**Background**

Small semiconductor, sensor and research fabs run many short lots. They need one enclosed machine that takes wafers from a cassette, primes, coats, bakes, cools and develops them, and puts them back. We will build such a wafer coater and developer cluster, 20 a year, as a mid-priced machine.

**Goals**

- Run 200 mm wafers (SEMI M1, 0.725 mm, 53 g) from two open cassettes, at 30 wafers an hour.
- Carry 0.5 kg at the wafer's centre, for instrumented wafers.
- Spin at up to 6,000 rpm. Allow coating without a draught across the resist.
- Bake at up to 250 °C, with three bake temperatures ready at once. Vapour-prime at 150 °C.
- Let an operator change resist bottles without tools.

**Constraints**

- Cassettes to SEMI E1: 25 slots at 6.35 mm, 233 mm wide, 219 mm deep and 203 mm high, located by their H-bar. Their base stands 0.85 to 1.1 m above the floor.
- At most 2.4 m long, 1.8 m deep and 2.2 m high over everything that protrudes. At most 1.4 t dry.
- Cleanroom with air flowing down from the ceiling.
- House services: 400 V three-phase, 10 kW; air at 6 bar, nitrogen, vacuum and water in 10 mm tube; 110 mm exhaust ducts; a 20 mm drain.
- Solvents are flammable. Keep liquids apart from the switchgear, and catch the contents of the largest vessel.
- After a stop, all motion ends within 3 s. Nobody may reach a turning spindle.

**Maker**

We are a process-equipment builder with machining, sheet-metal, welding and electrical assembly. Regional suppliers cast, mould, extrude, grind, coat, print and make circuit boards.

## Design

## What 30 wafers an hour asks

A wafer goes from cassette to primer, cool plate, centring, coater, hot plate, cool plate and back: seven transfers in 120 s, or 17 s each. At 300°/s of turn and 400 mm/s of lift, a pick and place takes about 6 s before ramps, which add 2 × 0.5 s of turn and 4 × 0.2 s of reach. At about 8 s of the 17, one single-bladed arm is enough.

The hard loads are a spindle at 6,000 rpm (100 Hz), plates at 250 °C, and solvent in the same cabinet as 400 V.

## One arm in the middle

| Choice | Alternative | Why it loses |
|---|---|---|
| Stations round a central robot | Stations in a row | Two 550 mm spinners and two 333 mm racks make 1.77 m; the robot then needs a fourth axis with 1.3 m of travel |
| Folding two-link arm | Telescopic blade | 493 mm of stroke puts an open slide at wafer height |
| Belt-coupled elbow and wrist | A motor at each joint | Two more drives, carried on the arm |
| Stacked plates | Plates side by side | Seven 285 mm racks, two spinners and two 266 mm cassette stages need 3.6 m; the circle at the racks' fronts, 490 mm out, has 3.1 m |

The spinners stand 690 mm from the robot's axis, the stacks 640, the cassettes 560 and the centring station 430. Two 200 mm links and a 300 mm blade reach 300 + 400 × sin 80° = 694 mm, only 4 mm more than needed.

A standing 80-tooth pulley drives a 40-tooth elbow hub, so the elbow turns twice as far as the shoulder. The reverse pair at the wrist keeps the blade radial. Lift, turn and reach are then the only robot motors.

The blade's top travels from 1,012 to 1,412 mm. That covers the lowest cassette slot at 1,019 and the raised chuck at 1,328.

Between cassette wafers, a 2 mm blade has (6.35 − 0.725 − 2) / 2 = 1.8 mm each side. With 0.5 kg its thin part sags about 1 mm at the wafer's centre (4.9 N on 115 mm, taken as 50 × 2 mm aluminium throughout) and 1.5 mm at the tips. The root is 6 mm thick and ends 10 mm before the cassette.

## Holding a wafer at speed

The chuck's grooves give about 715 mm² × 0.08 MPa = 57 N, or 6 N of friction at 0.1. A wafer 1 mm off centre pulls 0.053 × 0.001 × 628² = 21 N at 6,000 rpm, so it must be centred first. One vee jaw stops as the datum; the other stops 0.5 mm short, and its spring plunger pushes the wafer home.

A frameless motor sits directly on the spindle, between two 6004 bearings. The whole spindle rises 50 mm, which brings the chuck 19 mm above the splash ring for the blade. Its upright is screwed to both deck and table, and the housing is tied to its slider at both ends. I estimate the first rocking mode at 120 Hz.

## Still air over the resist

A fixed lid would drag air across the wafer. A lid with its own motor would have to match the spindle's speed. Instead, a free-turning cover lands on a dish on the chuck with a 30° cone, which centres, closes and drives it.

- Cover, dish, chuck and wafer have about 0.0105 kg m². At 3.5 N m they stop from 6,000 rpm in 0.0105 × 628 / 3.5 = 1.9 s.
- The cover's share of that torque is about 2.4 N m. The cone carries 0.1 × 170 N × 0.107 m / sin 30° = 3.6 N m.
- Rim stress is about 2,700 × 70² = 13 MPa, or three times that, 40 MPa, at the edges of the dish's drain holes. 6061-T6 endures some 95 MPa in fatigue, so aluminium will do.

When the spindle is down, its slider stands on the stepper's foot. The cover's thrust therefore bypasses the lead screw.

## Plates that keep their temperature

A plate weighs about 2.3 kg. Changing it by 50 K takes 104 kJ, or 130 s at 800 W, and longer to cool. So each bake gets its own plate: four hot plates, two cool ones and a primer.

At 250 °C a plate loses roughly 180 W by convection (0.1 m² × 8 W/m² K × 230 K) and 130 W from its top by radiation, well inside 800 W. A conical pocket catches a wafer up to 2.3 mm off centre and leaves it within 0.3 mm cold, or 0.8 mm at 250 °C, when the plate has grown.

The near stack stands over the switchgear, so it has no water.

## What the axes need and have

| Axis | Needs | Has, rated |
|---|---|---|
| Lift | 150 N for about 15 kg | 340 N |
| Turn | 10.5 N m: 1 kg m² to 300°/s in 0.5 s | 17 N m |
| Reach | 7 N m: 0.45 kg m² to 180°/s in 0.2 s | 17 N m |
| Spindle | 2.2 N m to 6,000 rpm in 3 s, covered | 1.25, peak 3.5 N m |
| Chuck lift | 50 N | 200 N |
| Dispense swing | 0.6 N m | 1.6 N m |
| Dispense lift, cover lift | 50 N, 25 N | 220 N |
| Primer lid | 27 N | 90 N |
| Plate pins | 7 N with a 0.5 kg wafer, besides the friction of the primer's pin seals | 30 N |
| Centring jaws | 5.5 N, from the spring plunger | 60 N |

The lift's 0.32 N m servo works through a 2:1 belt and a 10 mm lead: 0.64 × 2π / 0.01 × 0.85 = 342 N. Turn and reach share one drive design: 0.5 N m × 50 × 0.7 = 17.5 N m, taken as 17. Of these three, only the lift needs a brake, because gravity doesn't load the other two. The spindle exceeds its rated torque only while it starts and stops: over 120 s, √((2.2² × 3 + 3.5² × 1.9) / 120) = 0.6 N m.

## Liquids beside 400 V

Vessels stand in welded trays under each spinner. Two bulkheads, with sealed entries and a drip roof, close off the switchgear. Exhaust pressure switches cut the 24 V supply of pumps, chemical valves and the boards that switch the heaters if suction fails.

## Made twenty times a year

No piece repays a mould or casting die; even the thermal plates number only 120 a year.

| Pieces | Material | Process and what it asks |
|---|---|---|
| Base frame | Stainless 304 tube, mostly 50 × 50 × 3 | Sawn, TIG welded in a jig |
| Deck | 6061, 12.7 mm | Laser-cut, drilled, tapped; one plate locates all stations |
| Outer panels | Stainless 304, 1.52 mm | Cut, folded, polished; bends at one thickness |
| Posts and beams | 6063 profile, 45 mm | Sawn; thick lands take threads |
| Doors | Acrylic, 5 mm | Laser-cut flat |
| Arm links | 6061 | Milled as open boxes in two set-ups |
| Blade | 7075, PTFE-coated | Milled on tape, underside first |
| Spindles, arm posts | Stainless 303 | Turned |
| Bowls, splash rings | Polypropylene | Routed from plate |
| Thermal plates | 6061, hard anodised | Milled; heater or water tube potted in a groove |
| Cover, dish | 6061, hard anodised | Turned; the dish's cone and bore in one chucking |
| Nozzles | PTFE | Turned |

Motors, reducers, guides, cylinders, pumps, valves and switchgear are bought.

## Leads through a turning arm

The blade's vacuum tube and the scanner's cable run through the hollow joints. They take up the elbow's turn in a coil under its cap, and the lift's travel in coils below the carriage. Most other cables lie in wire trays under the deck; the robot's run low, near the floor.

## Building and service

Weld the frame, hang the lower panels, and fit services, switchgear and fluids. Lay the deck, lower in the bench-built robot and fit its arm, then add spinners, stacks, cassette stages, doors and roof. Each spinner has a screwed service cover towards its module's doors, and the racks' backs come off to reach leads and hoses.

## Check against the brief

- **Wafers, cassettes:** met; two stops take the H-bar with 0.3 mm of play, and the base stands at 993 mm, between 850 and 1,100.
- **30 an hour:** to be tested. The load doors unlock only when both spindles stand, and an open door stops the whole machine, so changing a cassette costs output.
- **0.5 kg:** met by drives and grip, at half speed. Vacuum and weight give 0.1 × 15 N = 1.5 N of friction; turning at 300°/s with the arm drawn in would ask 0.5 × 0.197 × 5.24² = 2.7 N. For such wafers the controller therefore runs all three axes at half speed, with ramps of 0.5 s. Turning then asks 0.5 × 0.197 × 2.62² = 0.7 N outward and 0.5 × 0.197 × 5.24 = 0.5 N along the ramp, 0.9 N together; reaching asks at most 0.8 N. Sag of the whole arm is to be tested.
- **6,000 rpm:** the motor is rated for it; the rocking mode, an estimated 120 Hz against 100, is to be tested. So is the robot's placing, since the vacuum holds a wafer only up to about 0.25 mm off centre at that speed, and less while the spindle brakes.
- **Draught-free coating:** to be tested, with the wet cone's friction.
- **Bakes and priming:** three temperatures at once met, with four hot plates; 250 and 150 °C to be tested.
- **Bottles:** met, through a magnet-held hatch. A bottle must be lifted about 140 mm to clear the sill. The left bottle comes out only after its neighbour, and must be slid about 45 mm sideways.
- **Size:** met; 2,097 × 1,556 × 1,958 mm, against 2,400 × 1,800 × 2,200, over stop guards, upper panels, keyboard tray, exhaust stubs and roof screws. The button box's lead crosses the roof about 12 mm higher.
- **Mass:** estimated at 900 kg; to be weighed. Even four of the eight feet, at 800 kg each, would carry 1.4 t.
- **Downflow:** the roof is open over the robot and all four modules; the flow past the shelves over the spinners is to be tested.
- **Services:** met; connected loads total about 7 of the 10 kW, and the unions take 10 mm tube, the exhaust stubs 110 mm ducts and the drain stub is 20 mm.
- **Liquids apart from switchgear:** met for vessels and liquid lines, missed for vapour. Solvent vapour gathers near the floor, where the robot's cables pass the bulkhead, and an open slot would let it through. That slot, the exhaust hose's hole and the three cable holes in the deck above the switchgear therefore have gel-sealed entries, like the bulkhead's transit. The near stack's exhaust hose still crosses the switchgear's compartment, and would leak its fumes there if it split. It must become one welded steel pipe from the deck to beyond the bulkhead; its way past the leads, and how it is brought in under the deck, have to be worked out.
- **Spill:** met. The coater's tray has 9.0 l free beside its vessels. A 10 l tank would overflow it by 1 l, so the tanks hold 8 l, and need filling more often.
- **Stop in 3 s:** to be tested; the covered spindle, the hardest to stop, is calculated at 1.9 s. With the same torque the developer's lighter spindle, and the coater's without its cover, would stop so fast that the wafer slips on the chuck. Both amplifiers are therefore set to brake at no more than 628 / 1.9 = 330 rad/s². A centred wafer then asks 0.5 × 0.053 × 0.1² × 330 = 0.09 N m, and the chuck's friction gives about 6 N × 0.02 m = 0.12 N m; this grip is to be tested too.
- **No access:** missed. Each bare pane is locked at one corner only, and a hard pull may bend it open by some 60 mm. In a power cut the locks' magnets let go, while a spindle may still turn. Each pane needs a stiff metal rail down its free edge, with a lock at both ends that withstands such a pull and stays shut without power. The rail's section, the locks' bolts and their room, and a way for staff to free them in a power cut have to be worked out. The lower panels have no guard locks or switches, so the main switch must be off before they are opened. Latches that turn by hand would let anybody reach the 400 V, so theirs take a key, which only trained staff hold.
- **Cost:** not costed. Whether it can sell as a mid-priced machine stays open until bought units, materials and hours are priced.

The model below doesn't have the steel exhaust pipe or the panes' rails and locks yet, and each of them holds up its release.

design.py (build123d, millimetres) builds the pieces and their assembly, and ends with product, the parts list, where each made piece names the folder of its shop programs. Its other words: bodies: what moves as one, the first standing still; joins: how the copies of a body hold; joints: a tree, each at 0 in the pose drawn; couples: gears, screws, belts and cables; cables: drawn only; order: each copy with the way it comes from, and how far; show: about six seconds of the product at work; yearly: how many are made in a year; spec: the ratings, loads, sizes and flows of such a product; drives: what moves each axis; tools: tool points with their payload. Part 1 of 7:

FILE: design.py
"""A three-axis wafer robot stands in the middle of a glazed cabinet. Round it stand two cassette stations, a spin coater
a spray developer, two stacks of hot and cool plates and a centring station. Fluids and electrics lie under the deck."""

import math
from contextlib import contextmanager

from build123d import *


# ======================================================================================================================
# Stock, threads and features
# ======================================================================================================================

ALUMINIUM, PROFILE_ALLOY, SHEET_ALLOY = "aluminium 6061-T6", "aluminium 6063-T6", "aluminium 5052-H32"
STAINLESS, TURNING_STAINLESS, ACETAL = "stainless steel 304", "stainless steel 303", "acetal (POM)"
ANODISED, BRUSHED, MIRROR, TINTED = "aluminium", "stainless steel", "chrome", "#14161f clear"

THIN, SHEET, STOUT, HEAVY, PLATE = 1.21, 1.52, 2.28, 3.04, 12.7  # sheet gauges
EDGE = 0.4  # lead-in chamfer of turned pieces, bores and pilots
EDGE_BREAK = 0.3  # of the cut edges of panels, plates and frame tubes
PITCH = {3: 0.5, 4: 0.7, 5: 0.8, 6: 1, 8: 1.25, 10: 1.5, 16: 2}
TAP_DRILL = {3: 2.5, 4: 3.3, 5: 4.2, 6: 5, 8: 6.8, 10: 8.5, 16: 14}
CLEARANCE = {3: 3.4, 4: 4.5, 5: 5.5, 6: 6.6, 8: 9}
COUNTERBORE = {3: 6.5, 4: 8, 5: 10, 6: 11, 8: 15}
COUNTERSINK = 2.24  # head of ISO 10642, in thread diameters
WAYS = {"+X": (1, 0, 0), "-X": (-1, 0, 0), "+Y": (0, 1, 0), "-Y": (0, -1, 0), "+Z": (0, 0, 1), "-Z": (0, 0, -1)}
STANDING, HANGING = (Align.CENTER, Align.CENTER, Align.MIN), (Align.CENTER, Align.CENTER, Align.MAX)
CUT = Mode.SUBTRACT
CENTRE = [(0, 0)]
CABLE_BEND = 3.3  # in diameters


def polar(radius, angle):
    return radius * math.cos(math.radians(angle)), radius * math.sin(math.radians(angle))


def pitch_circle(diameter, count, start=0):
    return [polar(diameter / 2, start + 360 * k / count) for k in range(count)]


def grid(across, along, centre=(0, 0)):
    """The corners of a rectangle; two points if one side is 0."""
    return sorted({(centre[0] + u * across / 2, centre[1] + v * along / 2) for u in (-1, 1) for v in (-1, 1)})


def row(count, pitch, middle=0):
    return [middle + (k - (count - 1) / 2) * pitch for k in range(count)]


def shifted(points, by):
    return [(x + by[0], y + by[1]) for x, y in points]


def spots(way, level, points):
    """Places on the face that looks along way, at that level; points give the other two axes in the order x, y, z."""
    axis = "XYZ".index(way[1])
    return [Location(Plane((*p[:axis], level, *p[axis:]), z_dir=WAYS[way])) for p in points]


def around(diameter, z, count, start=0):
    """Places round a barrel, looking outward."""
    return [Location(Plane((x, y, z), z_dir=(x, y, 0))) for x, y in pitch_circle(diameter, count, start)]


def drill(places, diameter, depth):
    with Locations(*places):
        Cylinder(diameter / 2, depth, align=HANGING, mode=CUT)


def tap(places, size, depth, blind=False):
    """A thread at its major diameter; a blind one is drilled three pitches deeper."""
    drill(places, size, depth)
    if blind:
        drill(places, TAP_DRILL[size], depth + 3 * PITCH[size])


def clear(places, size, depth):
    drill(places, CLEARANCE[size], depth)


def counterbore(places, size, depth, head):
    clear(places, size, depth)
    drill(places, COUNTERBORE[size], head)


def countersink(places, size, depth):
    clear(places, size, depth)
    mouth = COUNTERSINK * size / 2
    with Locations(*places):
        Cone(1, mouth, mouth - 1, align=HANGING, mode=CUT)


def seat(places, diameter, depth):
    """A bore that locates something, with its lead-in."""
    drill(places, diameter, depth)
    with Locations(*places):
        Cone(diameter / 2 - EDGE, diameter / 2 + EDGE, 2 * EDGE, align=HANGING, mode=CUT)


def block(x, y, z, corner=0, mode=Mode.ADD):
    """A prism between pairs of limits, with its upright edges rounded."""
    with BuildSketch(Plane.XY.offset(min(z))) as plan:
        with Locations((sum(x) / 2, sum(y) / 2)):
            if corner:
                RectangleRounded(abs(x[1] - x[0]), abs(y[1] - y[0]), corner)
            else:
                Rectangle(abs(x[1] - x[0]), abs(y[1] - y[0]))
    extrude(plan.sketch, abs(z[1] - z[0]), mode=mode)


def span(size, middle=0):
    return middle - size / 2, middle + size / 2


def boss(diameter, z, points=CENTRE, mode=Mode.ADD):
    with Locations(*[(x, y, min(z)) for x, y in points]):
        Cylinder(diameter / 2, abs(z[1] - z[0]), align=STANDING, mode=mode)


def stud(places, diameter, length):
    with Locations(*places):
        Cylinder(diameter / 2, length, align=STANDING)


def hexagon(flats, z, mode=Mode.ADD):
    with BuildSketch(Plane.XY.offset(min(z))) as plan:
        RegularPolygon(flats / 2, 6, major_radius=False)
    extrude(plan.sketch, abs(z[1] - z[0]), mode=mode)


def turned(*outline, edge=EDGE, mode=Mode.ADD):
    """Revolves an outline of (diameter, z), given anticlockwise, about z. Its square outside corners are chamfered."""
    corners, points = [Vector(d / 2, z) for d, z in outline], []
    for before, here, after in zip(corners[-1:] + corners, corners, corners[1:] + corners[:1]):
        into, out = here - before, after - here
        if edge and here.X and into.normalized().cross(out.normalized()).Z > 0.99 and min(into.length, out.length) > 2.2 * edge:
            points += [here - into.normalized() * edge, here + out.normalized() * edge]
        else:
            points.append(here)
    revolve(Face(Wire.make_polygon([(p.X, 0, p.Y) for p in points])), Axis.Z, mode=mode)


def ring(bore, outside, z, edge=EDGE, mode=Mode.ADD):
    turned((bore, z[0]), (outside, z[0]), (outside, z[1]), (bore, z[1]), edge=edge, mode=mode)


def flats(across, z, turn=0):
    """Two flats on a shaft's end; they look along x, turned by that angle."""
    with Locations(*[Rot(0, 0, turn) * Pos(x, 0, z[0]) for x in row(2, across + 10)]):
        Box(10, 2 * across, z[1] - z[0], align=STANDING, mode=CUT)


def o_ring(bore, cord):
    Torus((bore + cord) / 2, cord / 2)


def fold(plane, line, gauge, width):
    """Sheet that follows a line drawn on plane and lies to its left, bent at a radius of one thickness."""
    near = [Vector(*p) for p in line]
    runs = [(b - a).normalized() for a, b in zip(near, near[1:])]
    lefts = [Vector(-r.Y, r.X) for r in runs]
    far = [p + (a + b) * (gauge / (1 + a.dot(b))) for p, a, b in zip(near, lefts[:1] + lefts, lefts + lefts[-1:])]
    section = Face(Wire.make_polygon(near + far[::-1]))
    for k in range(1, len(near) - 1):
        inside, outside = (far[k], near[k]) if runs[k - 1].cross(runs[k]).Z > 0 else (near[k], far[k])
        for corner, radius in ((inside, gauge), (outside, 2 * gauge)):
            section = section.fillet_2d(radius, [min(section.vertices(), key=lambda v: (Vector(v) - corner).length)])
    extrude(plane * section, width / 2, dir=plane.z_dir, both=True)


def pan(width, height, gauge, sides, ends, end_width=None, end_shift=0):
    """A panel whose face lies on z = 0, with flanges toward -z: sides at +-x, ends at +-y."""
    relief = 4 * gauge + 1
    fold(Plane.XZ, [(width / 2, -sides), (width / 2, 0), (-width / 2, 0), (-width / 2, -sides)], gauge, height - relief)
    fold(Plane.YZ.offset(end_shift), [(height / 2, -ends), (height / 2, 0), (-height / 2, 0), (-height / 2, -ends)], gauge, end_width or width - relief)


def break_edges(part, gauge, size):
    """Chamfers a sheet's cut edges on both its sides. Without a size they stay as the laser leaves them."""
    if size:
        cut, sides = [], []
        for face in part.faces():
            narrow = 2 * face.area < gauge * sum(edge.length for edge in face.edges())
            (cut if narrow else sides).extend(face.edges())
        chamfer([edge for edge in cut if edge in sides], size)


def two_circles(first, second, centres, z=0):
    """The face that two circles of these diameters and their tangents enclose; the first lies on the origin."""
    lean = math.degrees(math.asin((first - second) / 2 / centres))
    (ax, ay), (bx, by) = polar(first / 2, 90 - lean), polar(second / 2, 90 - lean)
    a, b, c, d = (ax, ay, z), (ax, -ay, z), (centres + bx, -by, z), (centres + bx, by, z)
    return Face(Wire([Edge.make_three_point_arc(a, (-first / 2, 0, z), b), Edge.make_line(b, c),
                      Edge.make_three_point_arc(c, (centres + second / 2, 0, z), d), Edge.make_line(d, a)]))


# ======================================================================================================================
# The parts list, and where and in which order each copy goes
# ======================================================================================================================

PIECES, PLACES, BODIES = {}, {}, {"frame": []}
JOINS, JOINTS, COUPLES, DRIVES, CABLES = [], [], [], [], []
BENCHES = [[]]  # the steps of the machine itself, and of each group that is being built aside


def made(name, material, finish, **more):
    def listed(function):
        PIECES[name] = {"folder": function.__name__.removeprefix("make_"), "material": material, "finish": finish, **more}
        return function
    return listed


def bought(name, sold_as, material, finish, grams, **more):
    def listed(function):
        PIECES[name] = {"bought": sold_as, "material": material, "finish": finish, "grams": grams, **more}
        return function
    return listed


def point(frame, *local):
    return [round(v, 3) for v in (frame * Pos(*local)).position]


def heading(frame, way):
    return [round(v, 6) for v in (frame * Pos(*WAYS.get(way, way))).position - frame.position]


def threads(places, size, depth, male=False, pitch=None):
    """The threads of a bought part; each runs from its place into the face."""
    return [{"male": male, "d": size, "pitch": pitch or PITCH[size], "from": point(p, 0, 0, 0), "to": point(p, 0, 0, -depth)} for p in places]


def place(piece, at, body):
    PLACES.setdefault(piece, []).append(at)
    copy = f"{piece}-{len(PLACES[piece])}"
    BODIES.setdefault(body, []).append(copy)
    return copy


def step(copies, at, come, travel):
    """come is a side of the frame at, a list of straight moves in it from the place outward, or how a band is laid."""
    if isinstance(come, list):
        way = {"path": [[round(v, 3) for v in heading(at, tuple(move))] for move in come]}
    else:
        way = {"from": heading(at, come), "travel": travel} if come in WAYS else {"in_place": come}
    BENCHES[-1].append({"put": copies, **way})


def put(piece, at, body="frame", come="+Z", travel=300, **joins):
    """Fits one copy. It comes from that side of its own frame; each join names what it is fixed to."""
    copy = place(piece, at, body)
    step([copy], at, come, travel)
    for how, others in joins.items():
        JOINS.extend([copy, other, how] for other in ([others] if isinstance(others, str) else others))
    return copy


def put_unit(parts, at, come="+Z", travel=300, moved=None):
    """Fits the parts of one bought unit, each on its body; moved gives those that stand elsewhere than at."""
    copies = [place(piece, (moved or {}).get(piece, at), body) for piece, body in parts.items()]
    step(copies, at, come, travel)
    return copies


@contextmanager
def aside(name, at=Location(), come="+Z", travel=300):
    """What is put inside is built on a bench and then fitted as one."""
    BENCHES.append([])
    yield
    steps = BENCHES.pop()
    BENCHES[-1].append({"group": name, "steps": steps})
    step(["@" + name], at, come, travel)


def joint(name, kind, on, moves, frame, way="+Z", travel=None, **more):
    JOINTS.append({"name": name, "type": kind, "on": on, "moves": moves, "at": point(frame, 0, 0, 0), "axis": heading(frame, way),
                   **({"range": list(travel)} if travel else {}), **more})


def within(frame, *corners, body="frame"):
    """Corners of a cable's route, with the body that carries them."""
    return [(body, Vector(*point(frame, *corner))) for corner in corners]


def cable(diameter, finish, route):
    """Lays a cable along its corners and rounds them; two that lie too close for their bends become one."""
    corners = [corner for corner, before in zip(route, [None] + route) if not before or (corner[1] - before[1]).length > 0.01]
    while True:
        legs = [b - a for (_, a), (_, b) in zip(corners, corners[1:])]
        runs = [leg.normalized() for leg in legs]
        reaches = [CABLE_BEND * diameter * math.tan(math.radians(min(a.get_angle(b), 170)) / 2) for a, b in zip(runs[:1] + runs, runs + runs[-1:])]
        tight = [k for k, leg in enumerate(legs) if reaches[k] + reaches[k + 1] > leg.length + 0.01]
        if not tight:
            break
        k = tight[0]
        kept = corners[0] if k == 0 else corners[-1] if k == len(legs) - 1 else (corners[k][0], corners[k][1] + legs[k] / 2)
        corners[k:k + 2] = [kept]
    through = []
    for (body, here), into, out, reach in zip(corners, runs[:1] + runs, runs + runs[-1:], reaches):
        for at, way in ((here - into * reach, into), (here + out * reach, out)):
            if not through or math.dist(through[-1][1], at) > 1:
                through.append([body, [round(v, 2) for v in at], [round(v, 4) for v in way]])
    CABLES.append({"d": diameter, "finish": finish, "through": through})


# ======================================================================================================================
# Screws, bearings, belts and other standard parts
# ======================================================================================================================

CAP, BUTTON, SUNK, SET = "Cap screw", "Button screw", "Countersunk screw", "Set screw"
STANDARD = {CAP: "ISO4762", BUTTON: "ISO7380", SUNK: "ISO10642", SET: "ISO4026"}
CAP_HEAD = {3: (5.5, 2.5), 4: (7, 3), 5: (8.5, 4), 6: (10, 5), 8: (13, 6)}  # head, key
BUTTON_HEAD = {3: (5.7, 1.65, 2), 4: (7.6, 2.2, 2.5), 5: (9.5, 2.75, 3), 6: (10.5, 3.3, 4)}  # head, height, key
SUNK_KEY, SET_KEY = {3: 2, 4: 2.5, 5: 3, 6: 4, 8: 5}, {3: 1.5, 4: 2, 5: 2.5}
BEARINGS = {"6000": (10, 26, 8, 15.1), "6001": (12, 28, 8, 17.1), "6004": (20, 42, 12, 27), "6802": (15, 24, 5, 17.9),
            "6804": (20, 32, 7, 23.8)}  # bore, outside, width, inner ring
RING_PRESS, SHAFT_PRESS = 0.02, 0.01  # of an outer ring in aluminium, and of an inner ring on steel


def screw(kind, size, length, frame, places, body="frame", out=()):
    """Fits screws at these places of a frame; out gives the further moves, in that frame, of those that are reached round a corner.

    Set screws, and all screws in what moves or carries a motor, go in with medium thread locker.
    """
    piece = f"{kind} M{size}x{length}"
    PIECES[piece] = {"bought": f"{STANDARD[kind]} M{size}x{length}", "material": STAINLESS, "finish": BRUSHED}
    by_way = {}
    for at in places:
        by_way.setdefault(tuple(round(v, 3) for v in heading(frame * at, "+Z")), []).append(frame * at)
    for alike in by_way.values():
        further = [heading(alike[0].inverse() * frame, move) for move in out]
        step([place(piece, at, body) for at in alike], alike[0], [(0, 0, length + 5)] + further if out else "+Z", length + 5)


def make_cap_screw(size, length):
    head, key = CAP_HEAD[size]
    with BuildPart() as part:
        turned((0, -length), (0.8 * size, -length), (size, 0.1 * size - length), (size, 0), (head, 0), (head, 0.9 * size), (head - 0.2 * size, size), (0, size), edge=0)
        hexagon(key, (0.45 * size, size), CUT)
    return part.part


def make_button_screw(size, length):
    head, height, key = BUTTON_HEAD[size]
    with BuildPart() as part:
        turned((0, -length), (0.8 * size, -length), (size, 0.1 * size - length), (size, 0), (head, 0), (head, 0.15 * height), (0.82 * head, 0.6 * height), (1.25 * key, height), (0, height), edge=0)
        hexagon(key, (0.3 * height, height), CUT)
    return part.part


def make_countersunk_screw(size, length):
    head = COUNTERSINK * size
    with BuildPart() as part:
        turned((0, -length), (0.8 * size, -length), (size, 0.1 * size - length), (size, (size - head) / 2), (head, 0), (0, 0), edge=0)
        hexagon(SUNK_KEY[size], (-0.4 * size, 0), CUT)
    return part.part


def make_set_screw(size, length):
    with BuildPart() as part:
        turned((0, -length), (0.78 * size, -length), (size, 0.11 * size - length), (size, 0), (0, 0), edge=0)
        hexagon(SET_KEY[size], (-0.45 * size, 0), CUT)
    return part.part


def bearing(number, at, inner, outer, come="+Z"):
    for name in ("inner", "outer"):
        PIECES[f"Bearing {number} {name}"] = {"bought": f"BEARING {number}"}
    return put_unit({f"Bearing {number} inner": inner, f"Bearing {number} outer": outer}, at, come)


def make_bearing_inner(number):
    bore, _, width, land = BEARINGS[number]
    with BuildPart() as part:
        ring(bore, land, (0, width), edge=0.3)
    return part.part


def make_bearing_outer(number):
    bore, outside, width, land = BEARINGS[number]
    shield = outside - (land - bore)
    with BuildPart() as part:
        ring(land + 0.1, outside, (0, width), edge=0.3)
        for z in ((0, 0.3), (width - 0.3, width)):
            boss(shield, z, mode=CUT)
    return part.part


def rim_screws(ends, centres, wall):
    """Four screws in the wall of a box that has two round ends."""
    return [shifted([polar((d - wall) / 2, turn + side * 50)], (x, 0))[0] for d, x, turn in zip(ends, (0, centres), (180, 0)) for side in (-1, 1)]


def pitch_diameter(teeth, pitch):
    return teeth * pitch / math.pi


def belt_centres(length, pitch, large, small):
    """The distance between the pulleys of an endless belt."""
    free, gap = length - pitch * (large + small) / 2, pitch_diameter(large - small, pitch)
    return (free + math.sqrt(free ** 2 - 2 * gap ** 2)) / 4


PITCH_LINE = {3: 0.38, 2: 0.25}  # HTD 3M and GT2: the cords above the pulley's tips
TOOTH = {3: (2, 1.25), 2: (1.2, 0.75)}  # width and depth of a pulley's groove


def tip_diameter(teeth, pitch):
    return pitch_diameter(teeth, pitch) - 2 * PITCH_LINE[pitch]


def toothed(teeth, pitch, z):
    """The toothed barrel of a pulley."""
    width, depth = TOOTH[pitch]
    tip, half = tip_diameter(teeth, pitch) / 2, width / 2
    mouth, centre, turn = math.sqrt(tip ** 2 - half ** 2), tip - depth + half, 360 / teeth
    tooth = [Edge.make_line((mouth, -half), (centre, -half)), Edge.make_three_point_arc((centre, -half), (tip - depth, 0), (centre, half)),
             Edge.make_line((centre, half), (mouth, half)), Edge.make_three_point_arc((mouth, half), polar(tip, turn / 2), Vector(mouth, -half).rotate(Axis.Z, turn))]
    extrude(Pos(0, 0, z[0]) * Face(Wire([edge.rotate(Axis.Z, k * turn) for k in range(teeth) for edge in tooth])), z[1] - z[0], dir=(0, 0, 1))


def belt(pitch, width, large, small, centres):
    """A belt round its large pulley at the origin and its small one on +x. Teeth in mesh are left out"""
    first, second = tip_diameter(large, pitch) + 0.1, tip_diameter(small, pitch) + 0.1
    lean = math.degrees(math.asin((first - second) / 2 / centres))
    with BuildSketch() as plan:
        add(two_circles(first + 0.8 * pitch, second + 0.8 * pitch, centres))
        add(two_circles(first, second, centres), mode=CUT)
        for side in (1, -1):
            start = Location(polar(first / 2, side * (90 - lean)), -side * lean)
            with Locations(*[start * Pos(k * pitch, 0) for k in range(4, int(centres * math.cos(math.radians(lean)) / pitch) - 2)]):
                Rectangle(0.5 * pitch, 0.7 * pitch)
    extrude(plan.sketch, width)


def stock_pulley(teeth, pitch, face, bore, hub):
    """A flanged pulley with its hub on top."""
    toothed(teeth, pitch, (1, 1 + face))
    for z in ((0, 1), (1 + face, 2 + face)):
        boss(tip_diameter(teeth, pitch) + 4, z)
    boss(hub, (2 + face, 9.5 + face))
    boss(bore, (0, 9.5 + face), mode=CUT)
    tap(pulley_screw(hub, face), 4, hub / 2)


def pulley_screw(diameter, face):
    return around(diameter, face + 5.75, 1)


def pulley_threads(face, bore, hub):
    return threads(pulley_screw(hub, face), 4, (hub - bore) / 2)


RAIL_WIDTH, RAIL_HEIGHT, RAIL_PITCH, RAIL_HEAD = 20, 17.5, 60, 8.5  # profile rail, size 20
BLOCK_WIDTH, BLOCK_LENGTH, BLOCK_TOP, BLOCK_HOLES = 44, 92, 30, (50, 32)


def profile_rail(length, holes):
    block(span(length), span(RAIL_WIDTH), (0, RAIL_HEIGHT))
    for side in (-1, 1):
        block(span(length), span(5.4, side * RAIL_WIDTH / 2), (7, 12), mode=CUT)
    counterbore(spots("+Z", RAIL_HEIGHT, [(x, 0) for x in row(holes, RAIL_PITCH)]), 5, RAIL_HEIGHT, RAIL_HEAD)


def rail_block():
    block(span(65), span(BLOCK_WIDTH), (4.6, BLOCK_TOP))
    block(span(BLOCK_LENGTH), span(BLOCK_WIDTH - 2), (4.6, BLOCK_TOP - 1.5), corner=2)
    block(span(BLOCK_LENGTH), span(RAIL_WIDTH + 0.2), (0, RAIL_HEIGHT + 0.1), mode=CUT)
    for side in (-1, 1):
        block(span(BLOCK_LENGTH), span(2.6, side * (RAIL_WIDTH / 2 - 1.2)), (7.1, 11.9))
    tap(spots("+Z", BLOCK_TOP, grid(*BLOCK_HOLES)), 5, 7)


BLOCK_THREADS = threads(spots("+Z", BLOCK_TOP, grid(*BLOCK_HOLES)), 5, 7)
GUIDED = {25: (93, 42, 38, 12), 16: (64, 30, 33, 8)}  # guided cylinders by bore: width, depth, body less stroke, rods
GUIDED_GAP, GUIDED_PLATE = 6, 10


def guided_holes(bore):
    width, depth, *_ = GUIDED[bore]
    return grid(depth - 14, width - 16)


def guided_rods(bore):
    return [(0, y) for y in row(3, 0.3 * GUIDED[bore][0])]


def guided_threads(bore, stroke):
    """Threads in the nose, the tail and one side of a guided cylinder."""
    width, depth, body, _ = GUIDED[bore]
    return spots("-Z", 0, guided_holes(bore)) + spots("+Z", body + stroke, guided_holes(bore)) + spots("-X", -depth / 2, guided_side_holes(bore, stroke))


def guided_side_holes(bore, stroke):
    width, _, body, _ = GUIDED[bore]
    return grid(0.3 * width, stroke - 10, (0, (body + stroke) / 2))


def guided_body(bore, stroke):
    """A guided cylinder stands on its nose at z = 0; its plate lies below and moves down."""
    width, depth, body, rod = GUIDED[bore]
    block(span(depth), span(width), (0, body + stroke), corner=3)
    for y in row(2, width / 2):
        block((depth / 2 - 3, depth / 2), span(4, y), (0, body + stroke), mode=CUT)  # slots for the reed switches
    boss(rod + 0.1, (0, body + stroke - 4), guided_rods(bore), CUT)
    boss(bore + 0.1, (body - 14, body + stroke - 4), mode=CUT)
    tap(guided_threads(bore, stroke), 5, 10)


def guided_plate_holes(bore):
    width, depth, *_ = GUIDED[bore]
    return grid(depth - 16, 0.3 * width)


def guided_slide(bore, stroke):
    width, depth, body, rod = GUIDED[bore]
    block(span(depth - 4), span(width - 2), (-GUIDED_GAP - GUIDED_PLATE, -GUIDED_GAP), corner=3)
    boss(rod, (-GUIDED_GAP, body + stroke - 4), guided_rods(bore))
    boss(bore, (body + stroke - 14, body + stroke - 4))
    tap(spots("-Z", -GUIDED_GAP - GUIDED_PLATE, guided_plate_holes(bore)), 5, GUIDED_PLATE)


def guided_plate_threads(bore):
    return threads(spots("-Z", -GUIDED_GAP - GUIDED_PLATE, guided_plate_holes(bore)), 5, GUIDED_PLATE)


NEMA_SIDE, NEMA_LENGTH, NEMA_HOLES, NEMA_PILOT = 42.3, 48, 31, 22  # NEMA 17
NEMA_THREADS = threads(spots("+Z", 0, grid(NEMA_HOLES, NEMA_HOLES)), 3, 4.5)


def nema_case(shaft):
    block(span(NEMA_SIDE), span(NEMA_SIDE), (-NEMA_LENGTH, 0), corner=5)
    block(span(16), (-NEMA_SIDE / 2 - 6, 0), (-NEMA_LENGTH + 1, -NEMA_LENGTH + 9))  # keyed socket
    boss(NEMA_PILOT, (0, 2))
    boss(shaft + 0.1, (-30, 2), mode=CUT)
    tap(spots("+Z", 0, grid(NEMA_HOLES, NEMA_HOLES)), 3, 4.5)


CLINCH_NUT, CLINCH_SHANK = {3: (4.2, 6.35, 1.5), 4: (5.4, 7.9, 2), 6: (8.8, 11.1, 4.1)}, 2.2  # hole, outside, height


def clinch_holes(places, size, gauge):
    drill(places, CLINCH_NUT[size][0], gauge)


def clinch_nut(size):
    """It stands on the sheet's back, z = 0."""
    hole, outside, height = CLINCH_NUT[size]
    turned((size, -CLINCH_SHANK), (hole, -CLINCH_SHANK), (hole, 0), (outside, 0), (outside, height), (size, height), edge=0)


def clinch_thread(size):
    height = CLINCH_NUT[size][2]
    return threads(spots("+Z", height, CENTRE), size, height + CLINCH_SHANK)


@bought("Clinch nut M3", "self-clinching nut M3 for stainless sheet", "hardened stainless steel", BRUSHED, 0.4, threads=clinch_thread(3))
def make_clinch_nut_m3():
    with BuildPart() as part:
        clinch_nut(3)
    return part.part


@bought("Clinch nut M4", "self-clinching nut M4 for stainless sheet", "hardened stainless steel", BRUSHED, 0.8, threads=clinch_thread(4))
def make_clinch_nut_m4():
    with BuildPart() as part:
        clinch_nut(4)
    return part.part


@bought("Clinch nut M6", "self-clinching nut M6 for stainless sheet", "hardened stainless steel", BRUSHED, 2.7, threads=clinch_thread(6))
def make_clinch_nut_m6():
    with BuildPart() as part:
        clinch_nut(6)
    return part.part


def clinch(size, sheet, frame, places, gauge):
    """Presses nuts into the back of a sheet; the places lie on its front, where the screws go in."""
    for at in places:
        put(f"Clinch nut M{size}", frame * at * Pos(0, 0, -gauge) * Rot(180, 0, 0), travel=8, crimp=sheet)


@bought("Wide washer M3", "wide washer 3.2 x 9 x 0.8", STAINLESS, BRUSHED, 0.35)  # ISO 7093
def make_wide_washer_m3():
    with BuildPart() as part:
        ring(3.2, 9, (0, 0.8), edge=0)
    return part.part


@bought("Wide washer M4", "heavy washer 4.3 x 12 x 1.6", STAINLESS, BRUSHED, 1.2)  # DIN 7349
def make_wide_washer_m4():
    with BuildPart() as part:
        ring(4.3, 12, (0, 1.6), edge=0)
    return part.part


def screw_on_washers(size, length, frame, places, body="frame"):
    """In wide holes, so that a motor can be pushed until its belt is tight."""
    for at in places:
        put(f"Wide washer M{size}", frame * at, body, travel=20)
    screw(CAP, size, length, frame, [at * Pos(0, 0, {3: 0.8, 4: 1.6}[size]) for at in places], body)


GROMMET_HOLE = 42


@bought("Grommet", "open grommet for a hole of 42, bore 36, sheet to 3", "rubber EPDM", "black rubber", 5)
def make_grommet():
    groove = -HEAVY - 0.06
    with BuildPart() as part:
        turned((36, groove - 2), (GROMMET_HOLE - 1, groove - 2), (GROMMET_HOLE + 1.5, groove), (GROMMET_HOLE, groove), (GROMMET_HOLE, 0), (48, 0), (47, 2), (36, 2), edge=0)
    return part.part


STANDOFF_HEIGHT = 10


@bought("Standoff", "hexagon standoff M3 x 10, male and female", "brass", "nickel", 2,
        threads=threads(spots("+Z", STANDOFF_HEIGHT, CENTRE), 3, 7) + threads(spots("+Z", 0, CENTRE), 3, 5, male=True))
def make_standoff():
    with BuildPart() as part:
        hexagon(5.5, (0, STANDOFF_HEIGHT))
        boss(3, (-5, 0))
        tap(spots("+Z", STANDOFF_HEIGHT, CENTRE), 3, 7)
    return part.part


def pillar(height):
    hexagon(19, (0, height))
    boss(8, (-12, 0))
    tap(spots("+Z", height, CENTRE), 8, 20)


def pillar_threads(height):
    return threads(spots("+Z", height, CENTRE), 8, 20) + threads(spots("+Z", 0, CENTRE), 8, 12, male=True)


@bought("Push-in fitting", "push-in fitting M5, for 4 mm tube", "brass", "nickel", 4, threads=threads(spots("+Z", 0, CENTRE), 5, 4, male=True))
def make_push_in_fitting():
    with BuildPart() as part:
        boss(5, (-4, 0))
        hexagon(10, (0, 12))
        boss(9, (12, 16))
        boss(4, (4, 16), mode=CUT)
        boss(2.5, (-4, 4), mode=CUT)
    return part.part


# ======================================================================================================================
# Layout: four modules round the robot's bay. The near corner is the origin; the doors face -y, the console +x.
# ======================================================================================================================

WIDTH, LENGTH, MODULE = 1270, 2040, 635
MID_X, MID_Y = -WIDTH / 2, LENGTH / 2
SKIRT, FRAME_TOP = 80, 868  # the floor under the skirt
DECK_TOP = FRAME_TOP + PLATE
BAY_WIDTH, BAY_FRONT = 750, 66
HERE = Location()
HALF_TURN = Pos(MID_X, MID_Y) * Rot(0, 0, 180) * Pos(-MID_X, -MID_Y)
END = Location(Plane((0, 0, 0), x_dir=(1, 0, 0), z_dir=(0, -1, 0)))  # on each face x runs along it, y up and z outward
FRONT = Location(Plane((0, 0, 0), x_dir=(0, 1, 0), z_dir=(1, 0, 0)))
FAR_END, REAR = HALF_TURN * END, HALF_TURN * FRONT
UPSIDE_DOWN, FLIPPED = Rot(0, 0, 180), Rot(180, 0, 0)

ROBOT = Pos(MID_X, MID_Y)
SPINNER_REACH, SPINNER_BEARING = 690, 69
STACK_REACH, STACK_BEARING = 640, 117
CASSETTE_REACH, CASSETTE_BEARING = 560, 17
CENTRING_REACH = 430


def station(reach, bearing_angle):
    """A station's frame: its origin lies under the wafer's centre, and x points to the robot."""
    return ROBOT * Rot(0, 0, bearing_angle) * Pos(reach, 0) * Rot(0, 0, 180)


SPINNERS = {"coater": ROBOT * Pos(*polar(SPINNER_REACH, -SPINNER_BEARING)), "developer": ROBOT * Pos(*polar(SPINNER_REACH, SPINNER_BEARING)) * UPSIDE_DOWN}
STACKS = {"near": station(STACK_REACH, -STACK_BEARING), "far": station(STACK_REACH, STACK_BEARING)}
CASSETTES = [station(CASSETTE_REACH, side * CASSETTE_BEARING) for side in (-1, 1)]
CENTRING = station(CENTRING_REACH, 180)


def seen_from_above(frames, points):
    """Where points of these frames lie in the machine's plan."""
    return [tuple(point(frame, *p)[:2]) for frame in frames for p in points]


# ======================================================================================================================
# Welded base frame, floor and feet
# ======================================================================================================================

TUBE, TUBE_WALL, TUBE_CORNER, INSET = 50, 3, 4, 16
TUBE_LINE = INSET + TUBE / 2
LONG_RAIL, CROSS_RAIL, LEG = LENGTH - 2 * INSET, WIDTH - 2 * (INSET + TUBE), FRAME_TOP - SKIRT - 2 * TUBE
RAIL_X = (-TUBE_LINE, TUBE_LINE - WIDTH)
RAIL_Y = (TUBE_LINE, *span(BAY_WIDTH, MID_Y), LENGTH - TUBE_LINE)
END_RAIL = 25  # the top rails of both ends are so low, to clear the stop buttons' contact blocks
END_LEG, MIDDLE_LEG_X = LEG + TUBE - END_RAIL, MID_X + 4
LEGS = [(x, y) for x in RAIL_X for y in RAIL_Y] + [(MIDDLE_LEG_X, y) for y in RAIL_Y[::3]]
DECK_SCREWS = row(4, 520)  # along the top rails
FLOOR_Z, FLOOR_INSET = SKIRT + TUBE, 46
FLOOR_TOP = FLOOR_Z + HEAVY
PAD, PAD_Z = 150, 90
PAD_STEP = (TUBE + PAD) / 2
FEET = [(x, y) for x in (RAIL_X[0] - PAD_STEP, RAIL_X[1] + PAD_STEP) for y in (RAIL_Y[0] + PAD_STEP, RAIL_Y[1] - PAD_STEP, RAIL_Y[2] + PAD_STEP, RAIL_Y[3] - PAD_STEP)]
FOOT_NUT = 14.8
LATCH_BAR = (18, 8)
HINGE_HEIGHTS, SHORT_HINGE_HEIGHTS = (165, 785), (230, 695)  # of the lower panels


RIVET_NUT = (9, 12, 15)  # hole, head, length


def rivet_nut_holes(places):
    hole, head, _ = RIVET_NUT
    drill(places, hole, TUBE_WALL)
    with Locations(*places):
        Cone(1, head / 2, head / 2 - 1, align=HANGING, mode=CUT)


@bought("Rivet nut", "countersunk blind rivet nut M6, grip 1.5 to 4", STAINLESS, BRUSHED, 4, threads=threads(spots("+Z", -6, CENTRE), 6, 9))
def make_rivet_nut():  # drawn without the bulge that setting raises
    hole, head, length = RIVET_NUT
    with BuildPart() as part:
        turned((6, -length), (hole, -length), (hole, (hole - head) / 2), (head, 0), (7, 0), (7, -6), (6, -6), edge=0)
    return part.part


def square_tube(length, height=TUBE):
    with BuildSketch() as section:
        RectangleRounded(height, TUBE, TUBE_CORNER)
        RectangleRounded(height - 2 * TUBE_WALL, TUBE - 2 * TUBE_WALL, TUBE_CORNER - TUBE_WALL, mode=CUT)
    extrude(section.sketch, length / 2, both=True)
    chamfer(edges().filter_by(Plane.XY), EDGE_BREAK)


@made("Bottom rail", STAINLESS, BRUSHED)
def make_bottom_rail():
    with BuildPart() as part:
        square_tube(LONG_RAIL)
    return part.part


@made("Top rail", STAINLESS, BRUSHED)
def make_top_rail():
    with BuildPart() as part:
        square_tube(LONG_RAIL)
        rivet_nut_holes(spots("+Y", TUBE / 2, [(0, z) for z in DECK_SCREWS]))
    return part.part


@made("Cross rail", STAINLESS, BRUSHED)
def make_cross_rail():
    with BuildPart() as part:
        square_tube(CROSS_RAIL)
    return part.part


@made("End rail", STAINLESS, BRUSHED)
def make_end_rail():
    with BuildPart() as part:
        square_tube(CROSS_RAIL, END_RAIL)
    return part.part


def hinge_holes(way, length, heights):
    rivet_nut_holes(spots(way, WAYS[way][0] * TUBE / 2, [(0, z - FLOOR_Z - length / 2) for z in heights]))


@made("Leg", STAINLESS, BRUSHED)
def make_leg():
    with BuildPart() as part:
        square_tube(LEG)
        hinge_holes("+X", LEG, HINGE_HEIGHTS + SHORT_HINGE_HEIGHTS)
        hinge_holes("-X", LEG, HINGE_HEIGHTS)
    return part.part


@made("Middle leg", STAINLESS, BRUSHED)
def make_middle_leg():
    with BuildPart() as part:
        square_tube(END_LEG)
        hinge_holes("+X", END_LEG, HINGE_HEIGHTS)
    return part.part


@made("Latch bar", STAINLESS, BRUSHED)
def make_latch_bar():
    with BuildPart() as part:
        Box(*LATCH_BAR, LEG)
    return part.part


@made("End latch bar", STAINLESS, BRUSHED)
def make_end_latch_bar():
    with BuildPart() as part:
        Box(*LATCH_BAR, END_LEG)
    return part.part


@made("Foot pad", STAINLESS, BRUSHED)
def make_foot_pad():
    with BuildPart() as part:
        block(span(PAD), span(PAD), (0, PLATE), corner=6)
        tap(spots("+Z", PLATE, CENTRE), 16, PLATE)
    return part.part


@bought("Machine foot", "stainless machine mount, M16 spindle, swivel base 80, 800 kg", STAINLESS, BRUSHED, 220, threads=threads(spots("+Z", 115, CENTRE), 16, 80, male=True))
def make_machine_foot():
    with BuildPart() as part:
        turned((0, 0), (80, 0), (80, 5), (30, 22), (18, 26), (0, 26), edge=0)
        hexagon(24, (26, 35))
        boss(16, (35, 115))
    return part.part


@bought("Foot nut", "ISO4032 M16", STAINLESS, BRUSHED, 34)
def make_foot_nut():
    with BuildPart() as part:
        hexagon(24, (0, FOOT_NUT))
        tap(spots("+Z", FOOT_NUT, CENTRE), 16, FOOT_NUT)
    return part.part


@made("Floor", STAINLESS, BRUSHED)
def make_floor():
    with BuildPart() as part:
        with BuildSketch():
            with Locations((MID_X, MID_Y)):
                Rectangle(WIDTH - 2 * FLOOR_INSET, LENGTH - 2 * FLOOR_INSET)
            with Locations(*LEGS):
                RectangleRounded(TUBE + 4, TUBE + 4, 3, mode=CUT)
        extrude(amount=HEAVY)
        clinch_holes(spots("+Z", HEAVY, FLOOR_SCREWS), 6, HEAVY)
    return part.part


# ======================================================================================================================
# Lower panels, stop buttons and the bottle hatch
# ======================================================================================================================

PANEL_WIDTH, PANEL_HEIGHT, PANEL_DEPTH = 624, 785, 12
SHORT_WIDTH, SHORT_HEIGHT = BAY_WIDTH - 8, 655
END_PANELS = (-3 - PANEL_WIDTH / 2, 3 - WIDTH + PANEL_WIDTH / 2)
SIDE_PANELS = (17 + PANEL_WIDTH / 2, LENGTH - 17 - PANEL_WIDTH / 2)
END_LATCHES = grid(0, 580, (PANEL_WIDTH / 2 - 122, 0))
SIDE_LATCHES = grid(0, 580, (PANEL_WIDTH / 2 - 97, 0))
SHORT_LATCHES = grid(0, 438, (SHORT_WIDTH / 2 - 113, -25))
LATCH_HOLE, LATCH_FACE, LATCH_TO_BAR, LATCH_END = 50, 68, 39, -INSET - LATCH_BAR[1]
STOP_AT, STOP_HOLE = (-182, 336), 22.3  # the standard hole of 22 mm buttons
HATCH_SIZE, HATCH_THICK, HATCH_AT, HATCH_NOTCH = 468, 8, (0, -91), (82, 127)
HATCH_GASKET = 6
HATCH_WINDOW = ((-195, 140), (-110, 195))  # from the hatch's middle
HATCH_HINGES, HATCH_KNOB = row(2, 296, 5), (193, -22)
HATCH_PIN = (-HATCH_SIZE / 2 - 6, HATCH_GASKET + HATCH_THICK + 1)
HATCH_HINGE_SCREWS = grid(0, 36, (-1, 0))


def lower_panel(part, width, height, latches, edge):
    pan(width, height, SHEET, PANEL_DEPTH, PANEL_DEPTH)
    break_edges(part, SHEET, edge)
    drill(spots("+Z", 0, latches), LATCH_HOLE + 0.4, SHEET)


@made("Lower panel", STAINLESS, MIRROR)
def make_lower_panel(edge=EDGE_BREAK):
    with BuildPart() as part:
        lower_panel(part, PANEL_WIDTH, PANEL_HEIGHT, SIDE_LATCHES, edge)
    return part.part


@made("Short panel", STAINLESS, MIRROR)
def make_short_panel(edge=EDGE_BREAK):
    with BuildPart() as part:
        lower_panel(part, SHORT_WIDTH, SHORT_HEIGHT, SHORT_LATCHES, edge)
    return part.part


@made("Stop panel", STAINLESS, MIRROR)
def make_stop_panel(edge=EDGE_BREAK):
    with BuildPart() as part:
        lower_panel(part, PANEL_WIDTH, PANEL_HEIGHT, END_LATCHES, edge)
        drill(spots("+Z", 0, [STOP_AT]), STOP_HOLE, SHEET)
    return part.part


@made("Hatch panel", STAINLESS, MIRROR)
def make_hatch_panel(edge=EDGE_BREAK):
    across, up = [[v + shift for v in limits] for limits, shift in zip(HATCH_WINDOW, HATCH_AT)]
    with BuildPart() as part:
        lower_panel(part, PANEL_WIDTH, PANEL_HEIGHT, END_LATCHES, edge)
        drill(spots("+Z", 0, [STOP_AT]), STOP_HOLE, SHEET)
        block(across, up, (-SHEET, 0), corner=12, mode=CUT)
        for y in HATCH_HINGES:
            clear(spots("+Z", 0, shifted(HATCH_HINGE_SCREWS, (HATCH_AT[0] + HATCH_PIN[0], HATCH_AT[1] + y))), 4, SHEET)
    return part.part


@bought("Latch", "flush quarter-turn latch 50 with cylinder lock, keyed alike, black", "PA6-GF30", "black plastic", 60, threads=threads(spots("+Z", -SHEET, CENTRE), LATCH_HOLE, 18, True, 1.5))
def make_latch():
    with BuildPart() as part:
        turned((0, LATCH_END), (LATCH_HOLE, LATCH_END), (LATCH_HOLE, 0), (LATCH_FACE, 0), (LATCH_FACE - 3, 3), (46, 3), (42, -10), (0, -10), edge=0)
        boss(22, (-10, 0))
        block(span(1.5), span(8), (-9, 0), mode=CUT)  # keyway
    return part.part


@bought("Latch cam", "cam and fixing ring for flush latch 50", STAINLESS, BRUSHED, 60, threads=threads(spots("+Z", -SHEET, CENTRE), LATCH_HOLE, 18, False, 1.5))
def make_latch_cam():
    back = LATCH_END - 3
    with BuildPart() as part:
        turned((0, back), (LATCH_HOLE + 4, back), (LATCH_HOLE + 4, -5), (LATCH_HOLE + 10, -5), (LATCH_HOLE + 10, -SHEET), (LATCH_HOLE, -SHEET), (LATCH_HOLE, LATCH_END), (0, LATCH_END), edge=0)
        block((0, LATCH_TO_BAR), span(20), (back, LATCH_END), corner=4)
    return part.part


PANEL_HINGE_SCREW = spots("+X", 3, [(0, -TUBE_LINE)])


PANEL_HINGE = "cranked cabinet hinge 60, stainless, black"
KNUCKLE_D, KNUCKLE_OUT, KNUCKLE_LENGTH = 7, 4, 28  # the pin lies so far outside the panel's face and edge, so that the panel swings clear to 90 degrees
SEAM_CRANK, CORNER_CRANK = TUBE / 2, 67  # from the leg's side to the pin


def panel_hinge_base(crank):
    """Screwed to a leg's side, it passes behind the panel's flange and comes out in the seam."""
    pin = [(-crank, KNUCKLE_OUT)]
    block((0, 3), span(60), (-TUBE_LINE - 12, 3 - INSET))
    block((-crank - 1.5, 3), span(60), (-INSET, 3 - INSET))
    for start in (-30, KNUCKLE_LENGTH / 2 + 0.1):
        block(span(3, -crank), (start, start + 15.9), (-INSET, KNUCKLE_OUT))
        stud(spots("+Y", start, pin), KNUCKLE_D, 15.9)
    stud(spots("+Y", -15, pin), 4, 30)
    clear(PANEL_HINGE_SCREW, 6, 3)


@bought("Seam hinge base", PANEL_HINGE, STAINLESS, "blackened steel", 100)
def make_seam_hinge_base():
    with BuildPart() as part:
        panel_hinge_base(SEAM_CRANK)
    return part.part


@bought("Corner hinge base", PANEL_HINGE, STAINLESS, "blackened steel", 160)
def make_corner_hinge_base():
    with BuildPart() as part:
        panel_hinge_base(CORNER_CRANK)
    return part.part


@bought("Panel hinge leaf", PANEL_HINGE, STAINLESS, "blackened steel", 15)
def make_panel_hinge_leaf():
    with BuildPart() as part:
        block((1, KNUCKLE_OUT), span(KNUCKLE_LENGTH), (-PANEL_DEPTH, KNUCKLE_OUT - 1))
        stud(spots("+Y", -KNUCKLE_LENGTH / 2, [(0, KNUCKLE_OUT)]), KNUCKLE_D, KNUCKLE_LENGTH)
        drill(spots("+Y", KNUCKLE_LENGTH / 2, [(0, KNUCKLE_OUT)]), 4.1, KNUCKLE_LENGTH)
    return part.part


STOP_BUTTON, GUARD_BASE = "mushroom stop button 22 mm with 34 mm head, twist release", 2.5
STOP_BLOCK, STOP_BLOCK_Z = (30, 44), (-60, -15)


@bought("Stop switch", STOP_BUTTON, "PA6", "grey plastic", 42, threads=threads(spots("+Z", 0, CENTRE), 22, 14, True, 1.5))
def make_stop_switch():
    with BuildPart() as part:
        boss(29.5, (GUARD_BASE, 14))
        boss(22, (-24, GUARD_BASE))
    return part.part


@bought("Stop contacts", "clip-on contact block for 22 mm stop buttons, 2 NC, 24 V", "PA6", "dark grey plastic", 30)
def make_stop_contacts():
    with BuildPart() as part:
        block(span(STOP_BLOCK[0]), span(STOP_BLOCK[1]), STOP_BLOCK_Z, corner=2)
        boss(22, (-24, STOP_BLOCK_Z[1]), mode=CUT)
    return part.part


@bought("Stop mushroom", STOP_BUTTON, "PA6", "#b01828 plastic", 12)
def make_stop_mushroom():
    with BuildPart() as part:
        turned((0, 14), (20, 14), (20, 24), (34, 24), (34, 35), (26, 40), (0, 41), edge=0)
    return part.part


@bought("Button nut", "fixing ring M22 x 1.5", "PA6", "grey plastic", 4, threads=threads(spots("+Z", 0, CENTRE), 22, 6, False, 1.5))
def make_button_nut():
    with BuildPart() as part:
        hexagon(27, (-6, 0))
        boss(22, (-6, 0), mode=CUT)
    return part.part


@bought("Guard base", "guard 95 for 22 mm stop buttons", "PC", "#e2c81e plastic", 20)
def make_guard_base():
    with BuildPart() as part:
        turned((STOP_HOLE, 0), (90, 0), (90, 12), (86, 12), (86, GUARD_BASE), (STOP_HOLE, GUARD_BASE), edge=0)
    return part.part


@bought("Guard collar", "guard 95 for 22 mm stop buttons", "PC", "#d8c890 clear", 35)
def make_guard_collar():
    with BuildPart() as part:
        turned((90, 0), (95, 0), (95, 42), (89, 46), (52, 46), (52, 43.5), (88, 43.5), (90, 41), edge=0)
    return part.part


def stop_button(at, gauge):
    put_unit({"Guard base": "frame", "Guard collar": "frame"}, at)
    switch, _ = put_unit({"Stop switch": "frame", "Stop mushroom": "frame"}, at)
    put("Button nut", at * Pos(0, 0, -gauge), come="-Z")
    put("Stop contacts", at, come="-Z", clamp=switch)


def hatch_outline(inset):
    with BuildSketch() as plan:
        Rectangle(HATCH_SIZE - 2 * inset, HATCH_SIZE - 2 * inset)
        with Locations((HATCH_SIZE / 2, -HATCH_SIZE / 2)):
            Rectangle(2 * (HATCH_NOTCH[0] + inset), 2 * (HATCH_NOTCH[1] + inset), mode=CUT)
        fillet(plan.vertices(), 12)
    return plan.sketch


@made("Hatch", "acrylic", "#111013 plastic")
def make_hatch():
    with BuildPart() as part:
        extrude(hatch_outline(0), HATCH_THICK)
        drill(spots("+Z", HATCH_THICK, [HATCH_KNOB]), 6.6, HATCH_THICK)
    return part.part


@made("Hatch gasket", "rubber EPDM", "black rubber")  # a soft stop, not squeezed: the cabinet's exhaust draws inward
def make_hatch_gasket():
    with BuildPart() as part:
        extrude(hatch_outline(3), HATCH_GASKET)
        extrude(hatch_outline(21), HATCH_GASKET, mode=CUT)
        for y in HATCH_HINGES:
            block(span(24, -HATCH_SIZE / 2), span(64, y), (0, HATCH_GASKET), corner=3, mode=CUT)
    return part.part


HATCH_HINGE = "clamp hinge 56 for 8 mm overlay panes"


@bought("Hatch hinge base", HATCH_HINGE, "zinc", "dark grey paint", 40, threads=threads(spots("-Z", -HATCH_PIN[1], HATCH_HINGE_SCREWS), 4, 8))
def make_hatch_hinge_base():
    with BuildPart() as part:
        for side in (-1, 1):
            block((-6, 4), (side * 11, side * 28), (-HATCH_PIN[1], 0))
            stud(spots("+Y", min(side * 11, side * 28), [(-0.5, 0)]), 11, 17)
        stud(spots("+Y", -11, CENTRE), 4, 22)
        tap(spots("-Z", -HATCH_PIN[1], HATCH_HINGE_SCREWS), 4, 8)
    return part.part


@bought("Hatch hinge leaf", HATCH_HINGE, "zinc", "dark grey paint", 25)
def make_hatch_hinge_leaf():
    with BuildPart() as part:
        block((2, 17), span(21.8), (-HATCH_THICK - 3, 2))
        stud(spots("+Y", -10.9, CENTRE), 10, 21.8)
        block((6, 17), span(22), (-HATCH_THICK - 1, -1), mode=CUT)
        drill(spots("+Y", 11, CENTRE), 4.1, 22)
    return part.part

@bought("Hatch knob", "knob 32, M5", "aluminium", "grey paint", 30, threads=threads(spots("-Z", 0, CENTRE), 5, 12))
def make_hatch_knob():
    with BuildPart() as part:
        turned((0, 0), (32, 0), (32, 4), (24, 6), (24, 12), (30, 14), (30, 20), (26, 22), (0, 22), edge=0)
        tap(spots("-Z", 0, CENTRE), 5, 12)
    return part.part


@bought("Hatch keeper", "magnet keeper 14 with stud M5 x 16", "stainless steel 430", BRUSHED, 6, threads=threads(spots("+Z", 16, CENTRE), 5, 16, male=True))
def make_hatch_keeper():
    with BuildPart() as part:
        hexagon(13, (-2.8, 0))
        boss(5, (0, 16))
    return part.part


@bought("Hatch magnet", "MAGNET 12x3", "neodymium", "nickel", 2.5)
def make_hatch_magnet():
    with BuildPart() as part:
        boss(12, (0, 3))
    return part.part


def fit_hatch(panel, at):
    put("Hatch gasket", at, glue=panel)
    put("Hatch magnet", at * Pos(*HATCH_KNOB), glue=panel)  # draws the keeper with some 15 N
    pane, pins = at * Pos(0, 0, HATCH_GASKET), [at * Pos(HATCH_PIN[0], y, HATCH_PIN[1]) for y in HATCH_HINGES]
    with aside("hatch", at):
        hatch = put("Hatch", pane, "hatch")
        put("Hatch knob", pane * Pos(*HATCH_KNOB, HATCH_THICK), "hatch")
        put("Hatch keeper", pane * Pos(*HATCH_KNOB), "hatch", "-Z", 30)
        for pin in pins:
            JOINS.append([put_unit({"Hatch hinge base": "frame", "Hatch hinge leaf": "hatch"}, pin, "-X")[1], hatch, "clamp"])
    for pin in pins:
        screw(BUTTON, 4, 8, pin, spots("-Z", -HATCH_PIN[1] - SHEET, HATCH_HINGE_SCREWS))
    joint("hatch", "hinge", "frame", "hatch", pins[0], "-Y", (0, 177), holds_by="hand")  # shut, its magnet holds it


# Each lower panel: piece, face, middle, height, latches, the side that they are on, and the leg that it hangs on
LOWER_PANELS = [
    ("Hatch panel", END, END_PANELS[0], PANEL_HEIGHT, END_LATCHES, 1, MIDDLE_LEG_X),
    ("Stop panel", END, END_PANELS[1], PANEL_HEIGHT, END_LATCHES, 1, RAIL_X[1]),
    ("Short panel", FRONT, MID_Y, SHORT_HEIGHT, SHORT_LATCHES, 1, RAIL_Y[1]),
    *[("Lower panel", face, SIDE_PANELS[k], PANEL_HEIGHT, SIDE_LATCHES, 2 * k - 1, RAIL_Y[k + 1]) for face in (FRONT, REAR) for k in (0, 1)],
    *[("Lower panel", FAR_END, END_PANELS[k], PANEL_HEIGHT, SIDE_LATCHES, 2 * k - 1, RAIL_X[k]) for k in (0, 1)],
]


def panel_hinges(face, height, side, leg):
    heights = SHORT_HINGE_HEIGHTS if height == SHORT_HEIGHT else HINGE_HEIGHTS
    return [face * Pos(leg + side * TUBE / 2, z) * (HERE if side > 0 else UPSIDE_DOWN) for z in heights]


def build_frame():
    """TIG welded in a jig."""
    along_y, along_x = Rot(90, 0, 0), Rot(0, 90, 0)
    low, high, middle = SKIRT + TUBE / 2, FRAME_TOP - TUBE / 2, FLOOR_Z + LEG / 2
    end_high, end_middle = FRAME_TOP - END_RAIL / 2, FLOOR_Z + END_LEG / 2
    bottom = {RAIL_X[0]: put("Bottom rail", Pos(RAIL_X[0], MID_Y, low) * along_y, come="+Y")}
    cross = {y: put("Cross rail", Pos(MID_X, y, low) * along_x, come="-X", weld=bottom[RAIL_X[0]]) for y in RAIL_Y}
    bottom[RAIL_X[1]] = put("Bottom rail", Pos(RAIL_X[1], MID_Y, low) * along_y, come="+Y", weld=list(cross.values()))
    nearest = lambda members, value: members[min(members, key=lambda v: abs(v - value))]
    for x, y in FEET:
        put("Foot pad", Pos(x, y, PAD_Z), weld=[nearest(bottom, x), nearest(cross, y)])
    legs = {(x, y): put("Leg", Pos(x, y, middle) * Rot(0, 0, 90 * (y in RAIL_Y[1:3])), travel=800, weld=bottom[x]) for x, y in LEGS if x in RAIL_X}
    legs |= {(x, y): put("Middle leg", Pos(x, y, end_middle), travel=800, weld=cross[y]) for x, y in LEGS if x not in RAIL_X}
    with aside("floor", travel=800):
        floor = put("Floor", Pos(0, 0, FLOOR_Z), weld=list(bottom.values()))
        clinch(6, floor, HERE, spots("+Z", FLOOR_TOP, FLOOR_SCREWS), HEAVY)
    top = {x: put("Top rail", Pos(x, MID_Y, high) * along_y, come="+Y", weld=[legs[x, y] for y in RAIL_Y]) for x in RAIL_X}
    upper = {y: put("Cross rail", Pos(MID_X, y, high) * along_x, come="-X", weld=list(top.values())) for y in RAIL_Y[1:3]}
    header = put("Bulkhead header", HERE, come="-Y", travel=900, weld=upper[RAIL_Y[1]])
    upper |= {y: put("End rail", Pos(MID_X, y, end_high) * along_x, come="-X", weld=[*top.values(), legs[MIDDLE_LEG_X, y]]) for y in RAIL_Y[::3]}
    JOINS.append([header, upper[RAIL_Y[0]], "weld"])
    for _, face, centre, _, latches, side, _ in LOWER_PANELS:
        on_end = face in (END, FAR_END)
        at = face * Pos(centre + side * (latches[0][0] + LATCH_TO_BAR), end_middle if on_end else middle, -INSET - LATCH_BAR[1] / 2) * along_y
        x, y, _ = at.position
        if on_end:
            put("End latch bar", at, come="+Y", weld=[nearest(cross, y), nearest(upper, y)])
        else:
            put("Latch bar", at, come="+Y", weld=[nearest(bottom, x), nearest(top, x)])
    facility = put("Facility panel", FACILITY, weld=[legs[RAIL_X[1], y] for y in RAIL_Y[1:3]])
    for x, y in EXHAUSTS.values():
        put("Exhaust stub", FACILITY * Pos(x, y), weld=facility)
    put("Drain stub", FACILITY * Pos(*HOUSE_DRAIN), weld=facility)
    for x, y in DECK_HOLES:
        put("Rivet nut", Pos(x, y, FRAME_TOP), travel=30, crimp=top[x])
    for _, face, _, height, _, side, leg in LOWER_PANELS:
        for hinge in panel_hinges(face, height, side, leg):
            at = hinge * PANEL_HINGE_SCREW[0] * Pos(0, 0, -3)
            put("Rivet nut", at, travel=30, crimp=legs[min(legs, key=lambda p: math.dist(p, tuple(at.position)[:2]))])
    for x, y in FEET:
        with aside(f"foot {len(PLACES.get('Foot nut', [])) + 1}", come="-Z"):
            put("Machine foot", Pos(x, y))
            put("Foot nut", Pos(x, y, PAD_Z - FOOT_NUT))


def hang_lower_panels():
    for number, (piece, face, centre, height, latches, side, leg) in enumerate(LOWER_PANELS, 1):
        at = face * Pos(centre, SKIRT + height / 2) * (HERE if side > 0 else UPSIDE_DOWN)
        hinges = panel_hinges(face, height, side, leg)
        base, crank = ("Corner hinge base", CORNER_CRANK) if leg in RAIL_X else ("Seam hinge base", SEAM_CRANK)
        with aside(f"lower panel {number}", at):
            panel = put(piece, at)
            for hinge in hinges:
                _, leaf = put_unit({base: "frame", "Panel hinge leaf": "frame"}, hinge, "-X", moved={"Panel hinge leaf": hinge * Pos(-crank, 0)})
                JOINS.append([leaf, panel, "weld"])
            for x, y in latches:
                put("Latch", at * Pos(x, y))
            if piece in ("Hatch panel", "Stop panel"):
                stop_button(at * Pos(*STOP_AT), SHEET)
            if piece == "Stop panel":
                put("Panel gasket", face * Pos(HEADER_X, FLOOR_Z + END_LEG / 2), come="-Z", glue=panel)
            if piece == "Hatch panel":
                fit_hatch(panel, at * Pos(*HATCH_AT))
        for hinge in hinges:
            screw(BUTTON, 6, 16, hinge, PANEL_HINGE_SCREW, out=[(0, 0, -TUBE), (0, side * 900, 0)])
        for x, y in latches:
            put("Latch cam", at * Pos(x, y), come="-Z", travel=90)


# ======================================================================================================================
# Deck, upper frame and roof
# ======================================================================================================================

PROFILE, PROFILE_WALL, PROFILE_LAND, PROFILE_CORE, POST = 45, 3, 6.5, 15, 1066
END_FACE, SIDE_FACE = 3, 14  # the upper frame stands so far behind the lower panels
ROOF_Z = DECK_TOP + POST
ROOF_TOP, BEAM_Z = ROOF_Z + HEAVY, ROOF_Z - PROFILE / 2
END_OPENING, SIDE_OPENING, BAY_OPENING = 530, 552, BAY_WIDTH - 2 * PROFILE
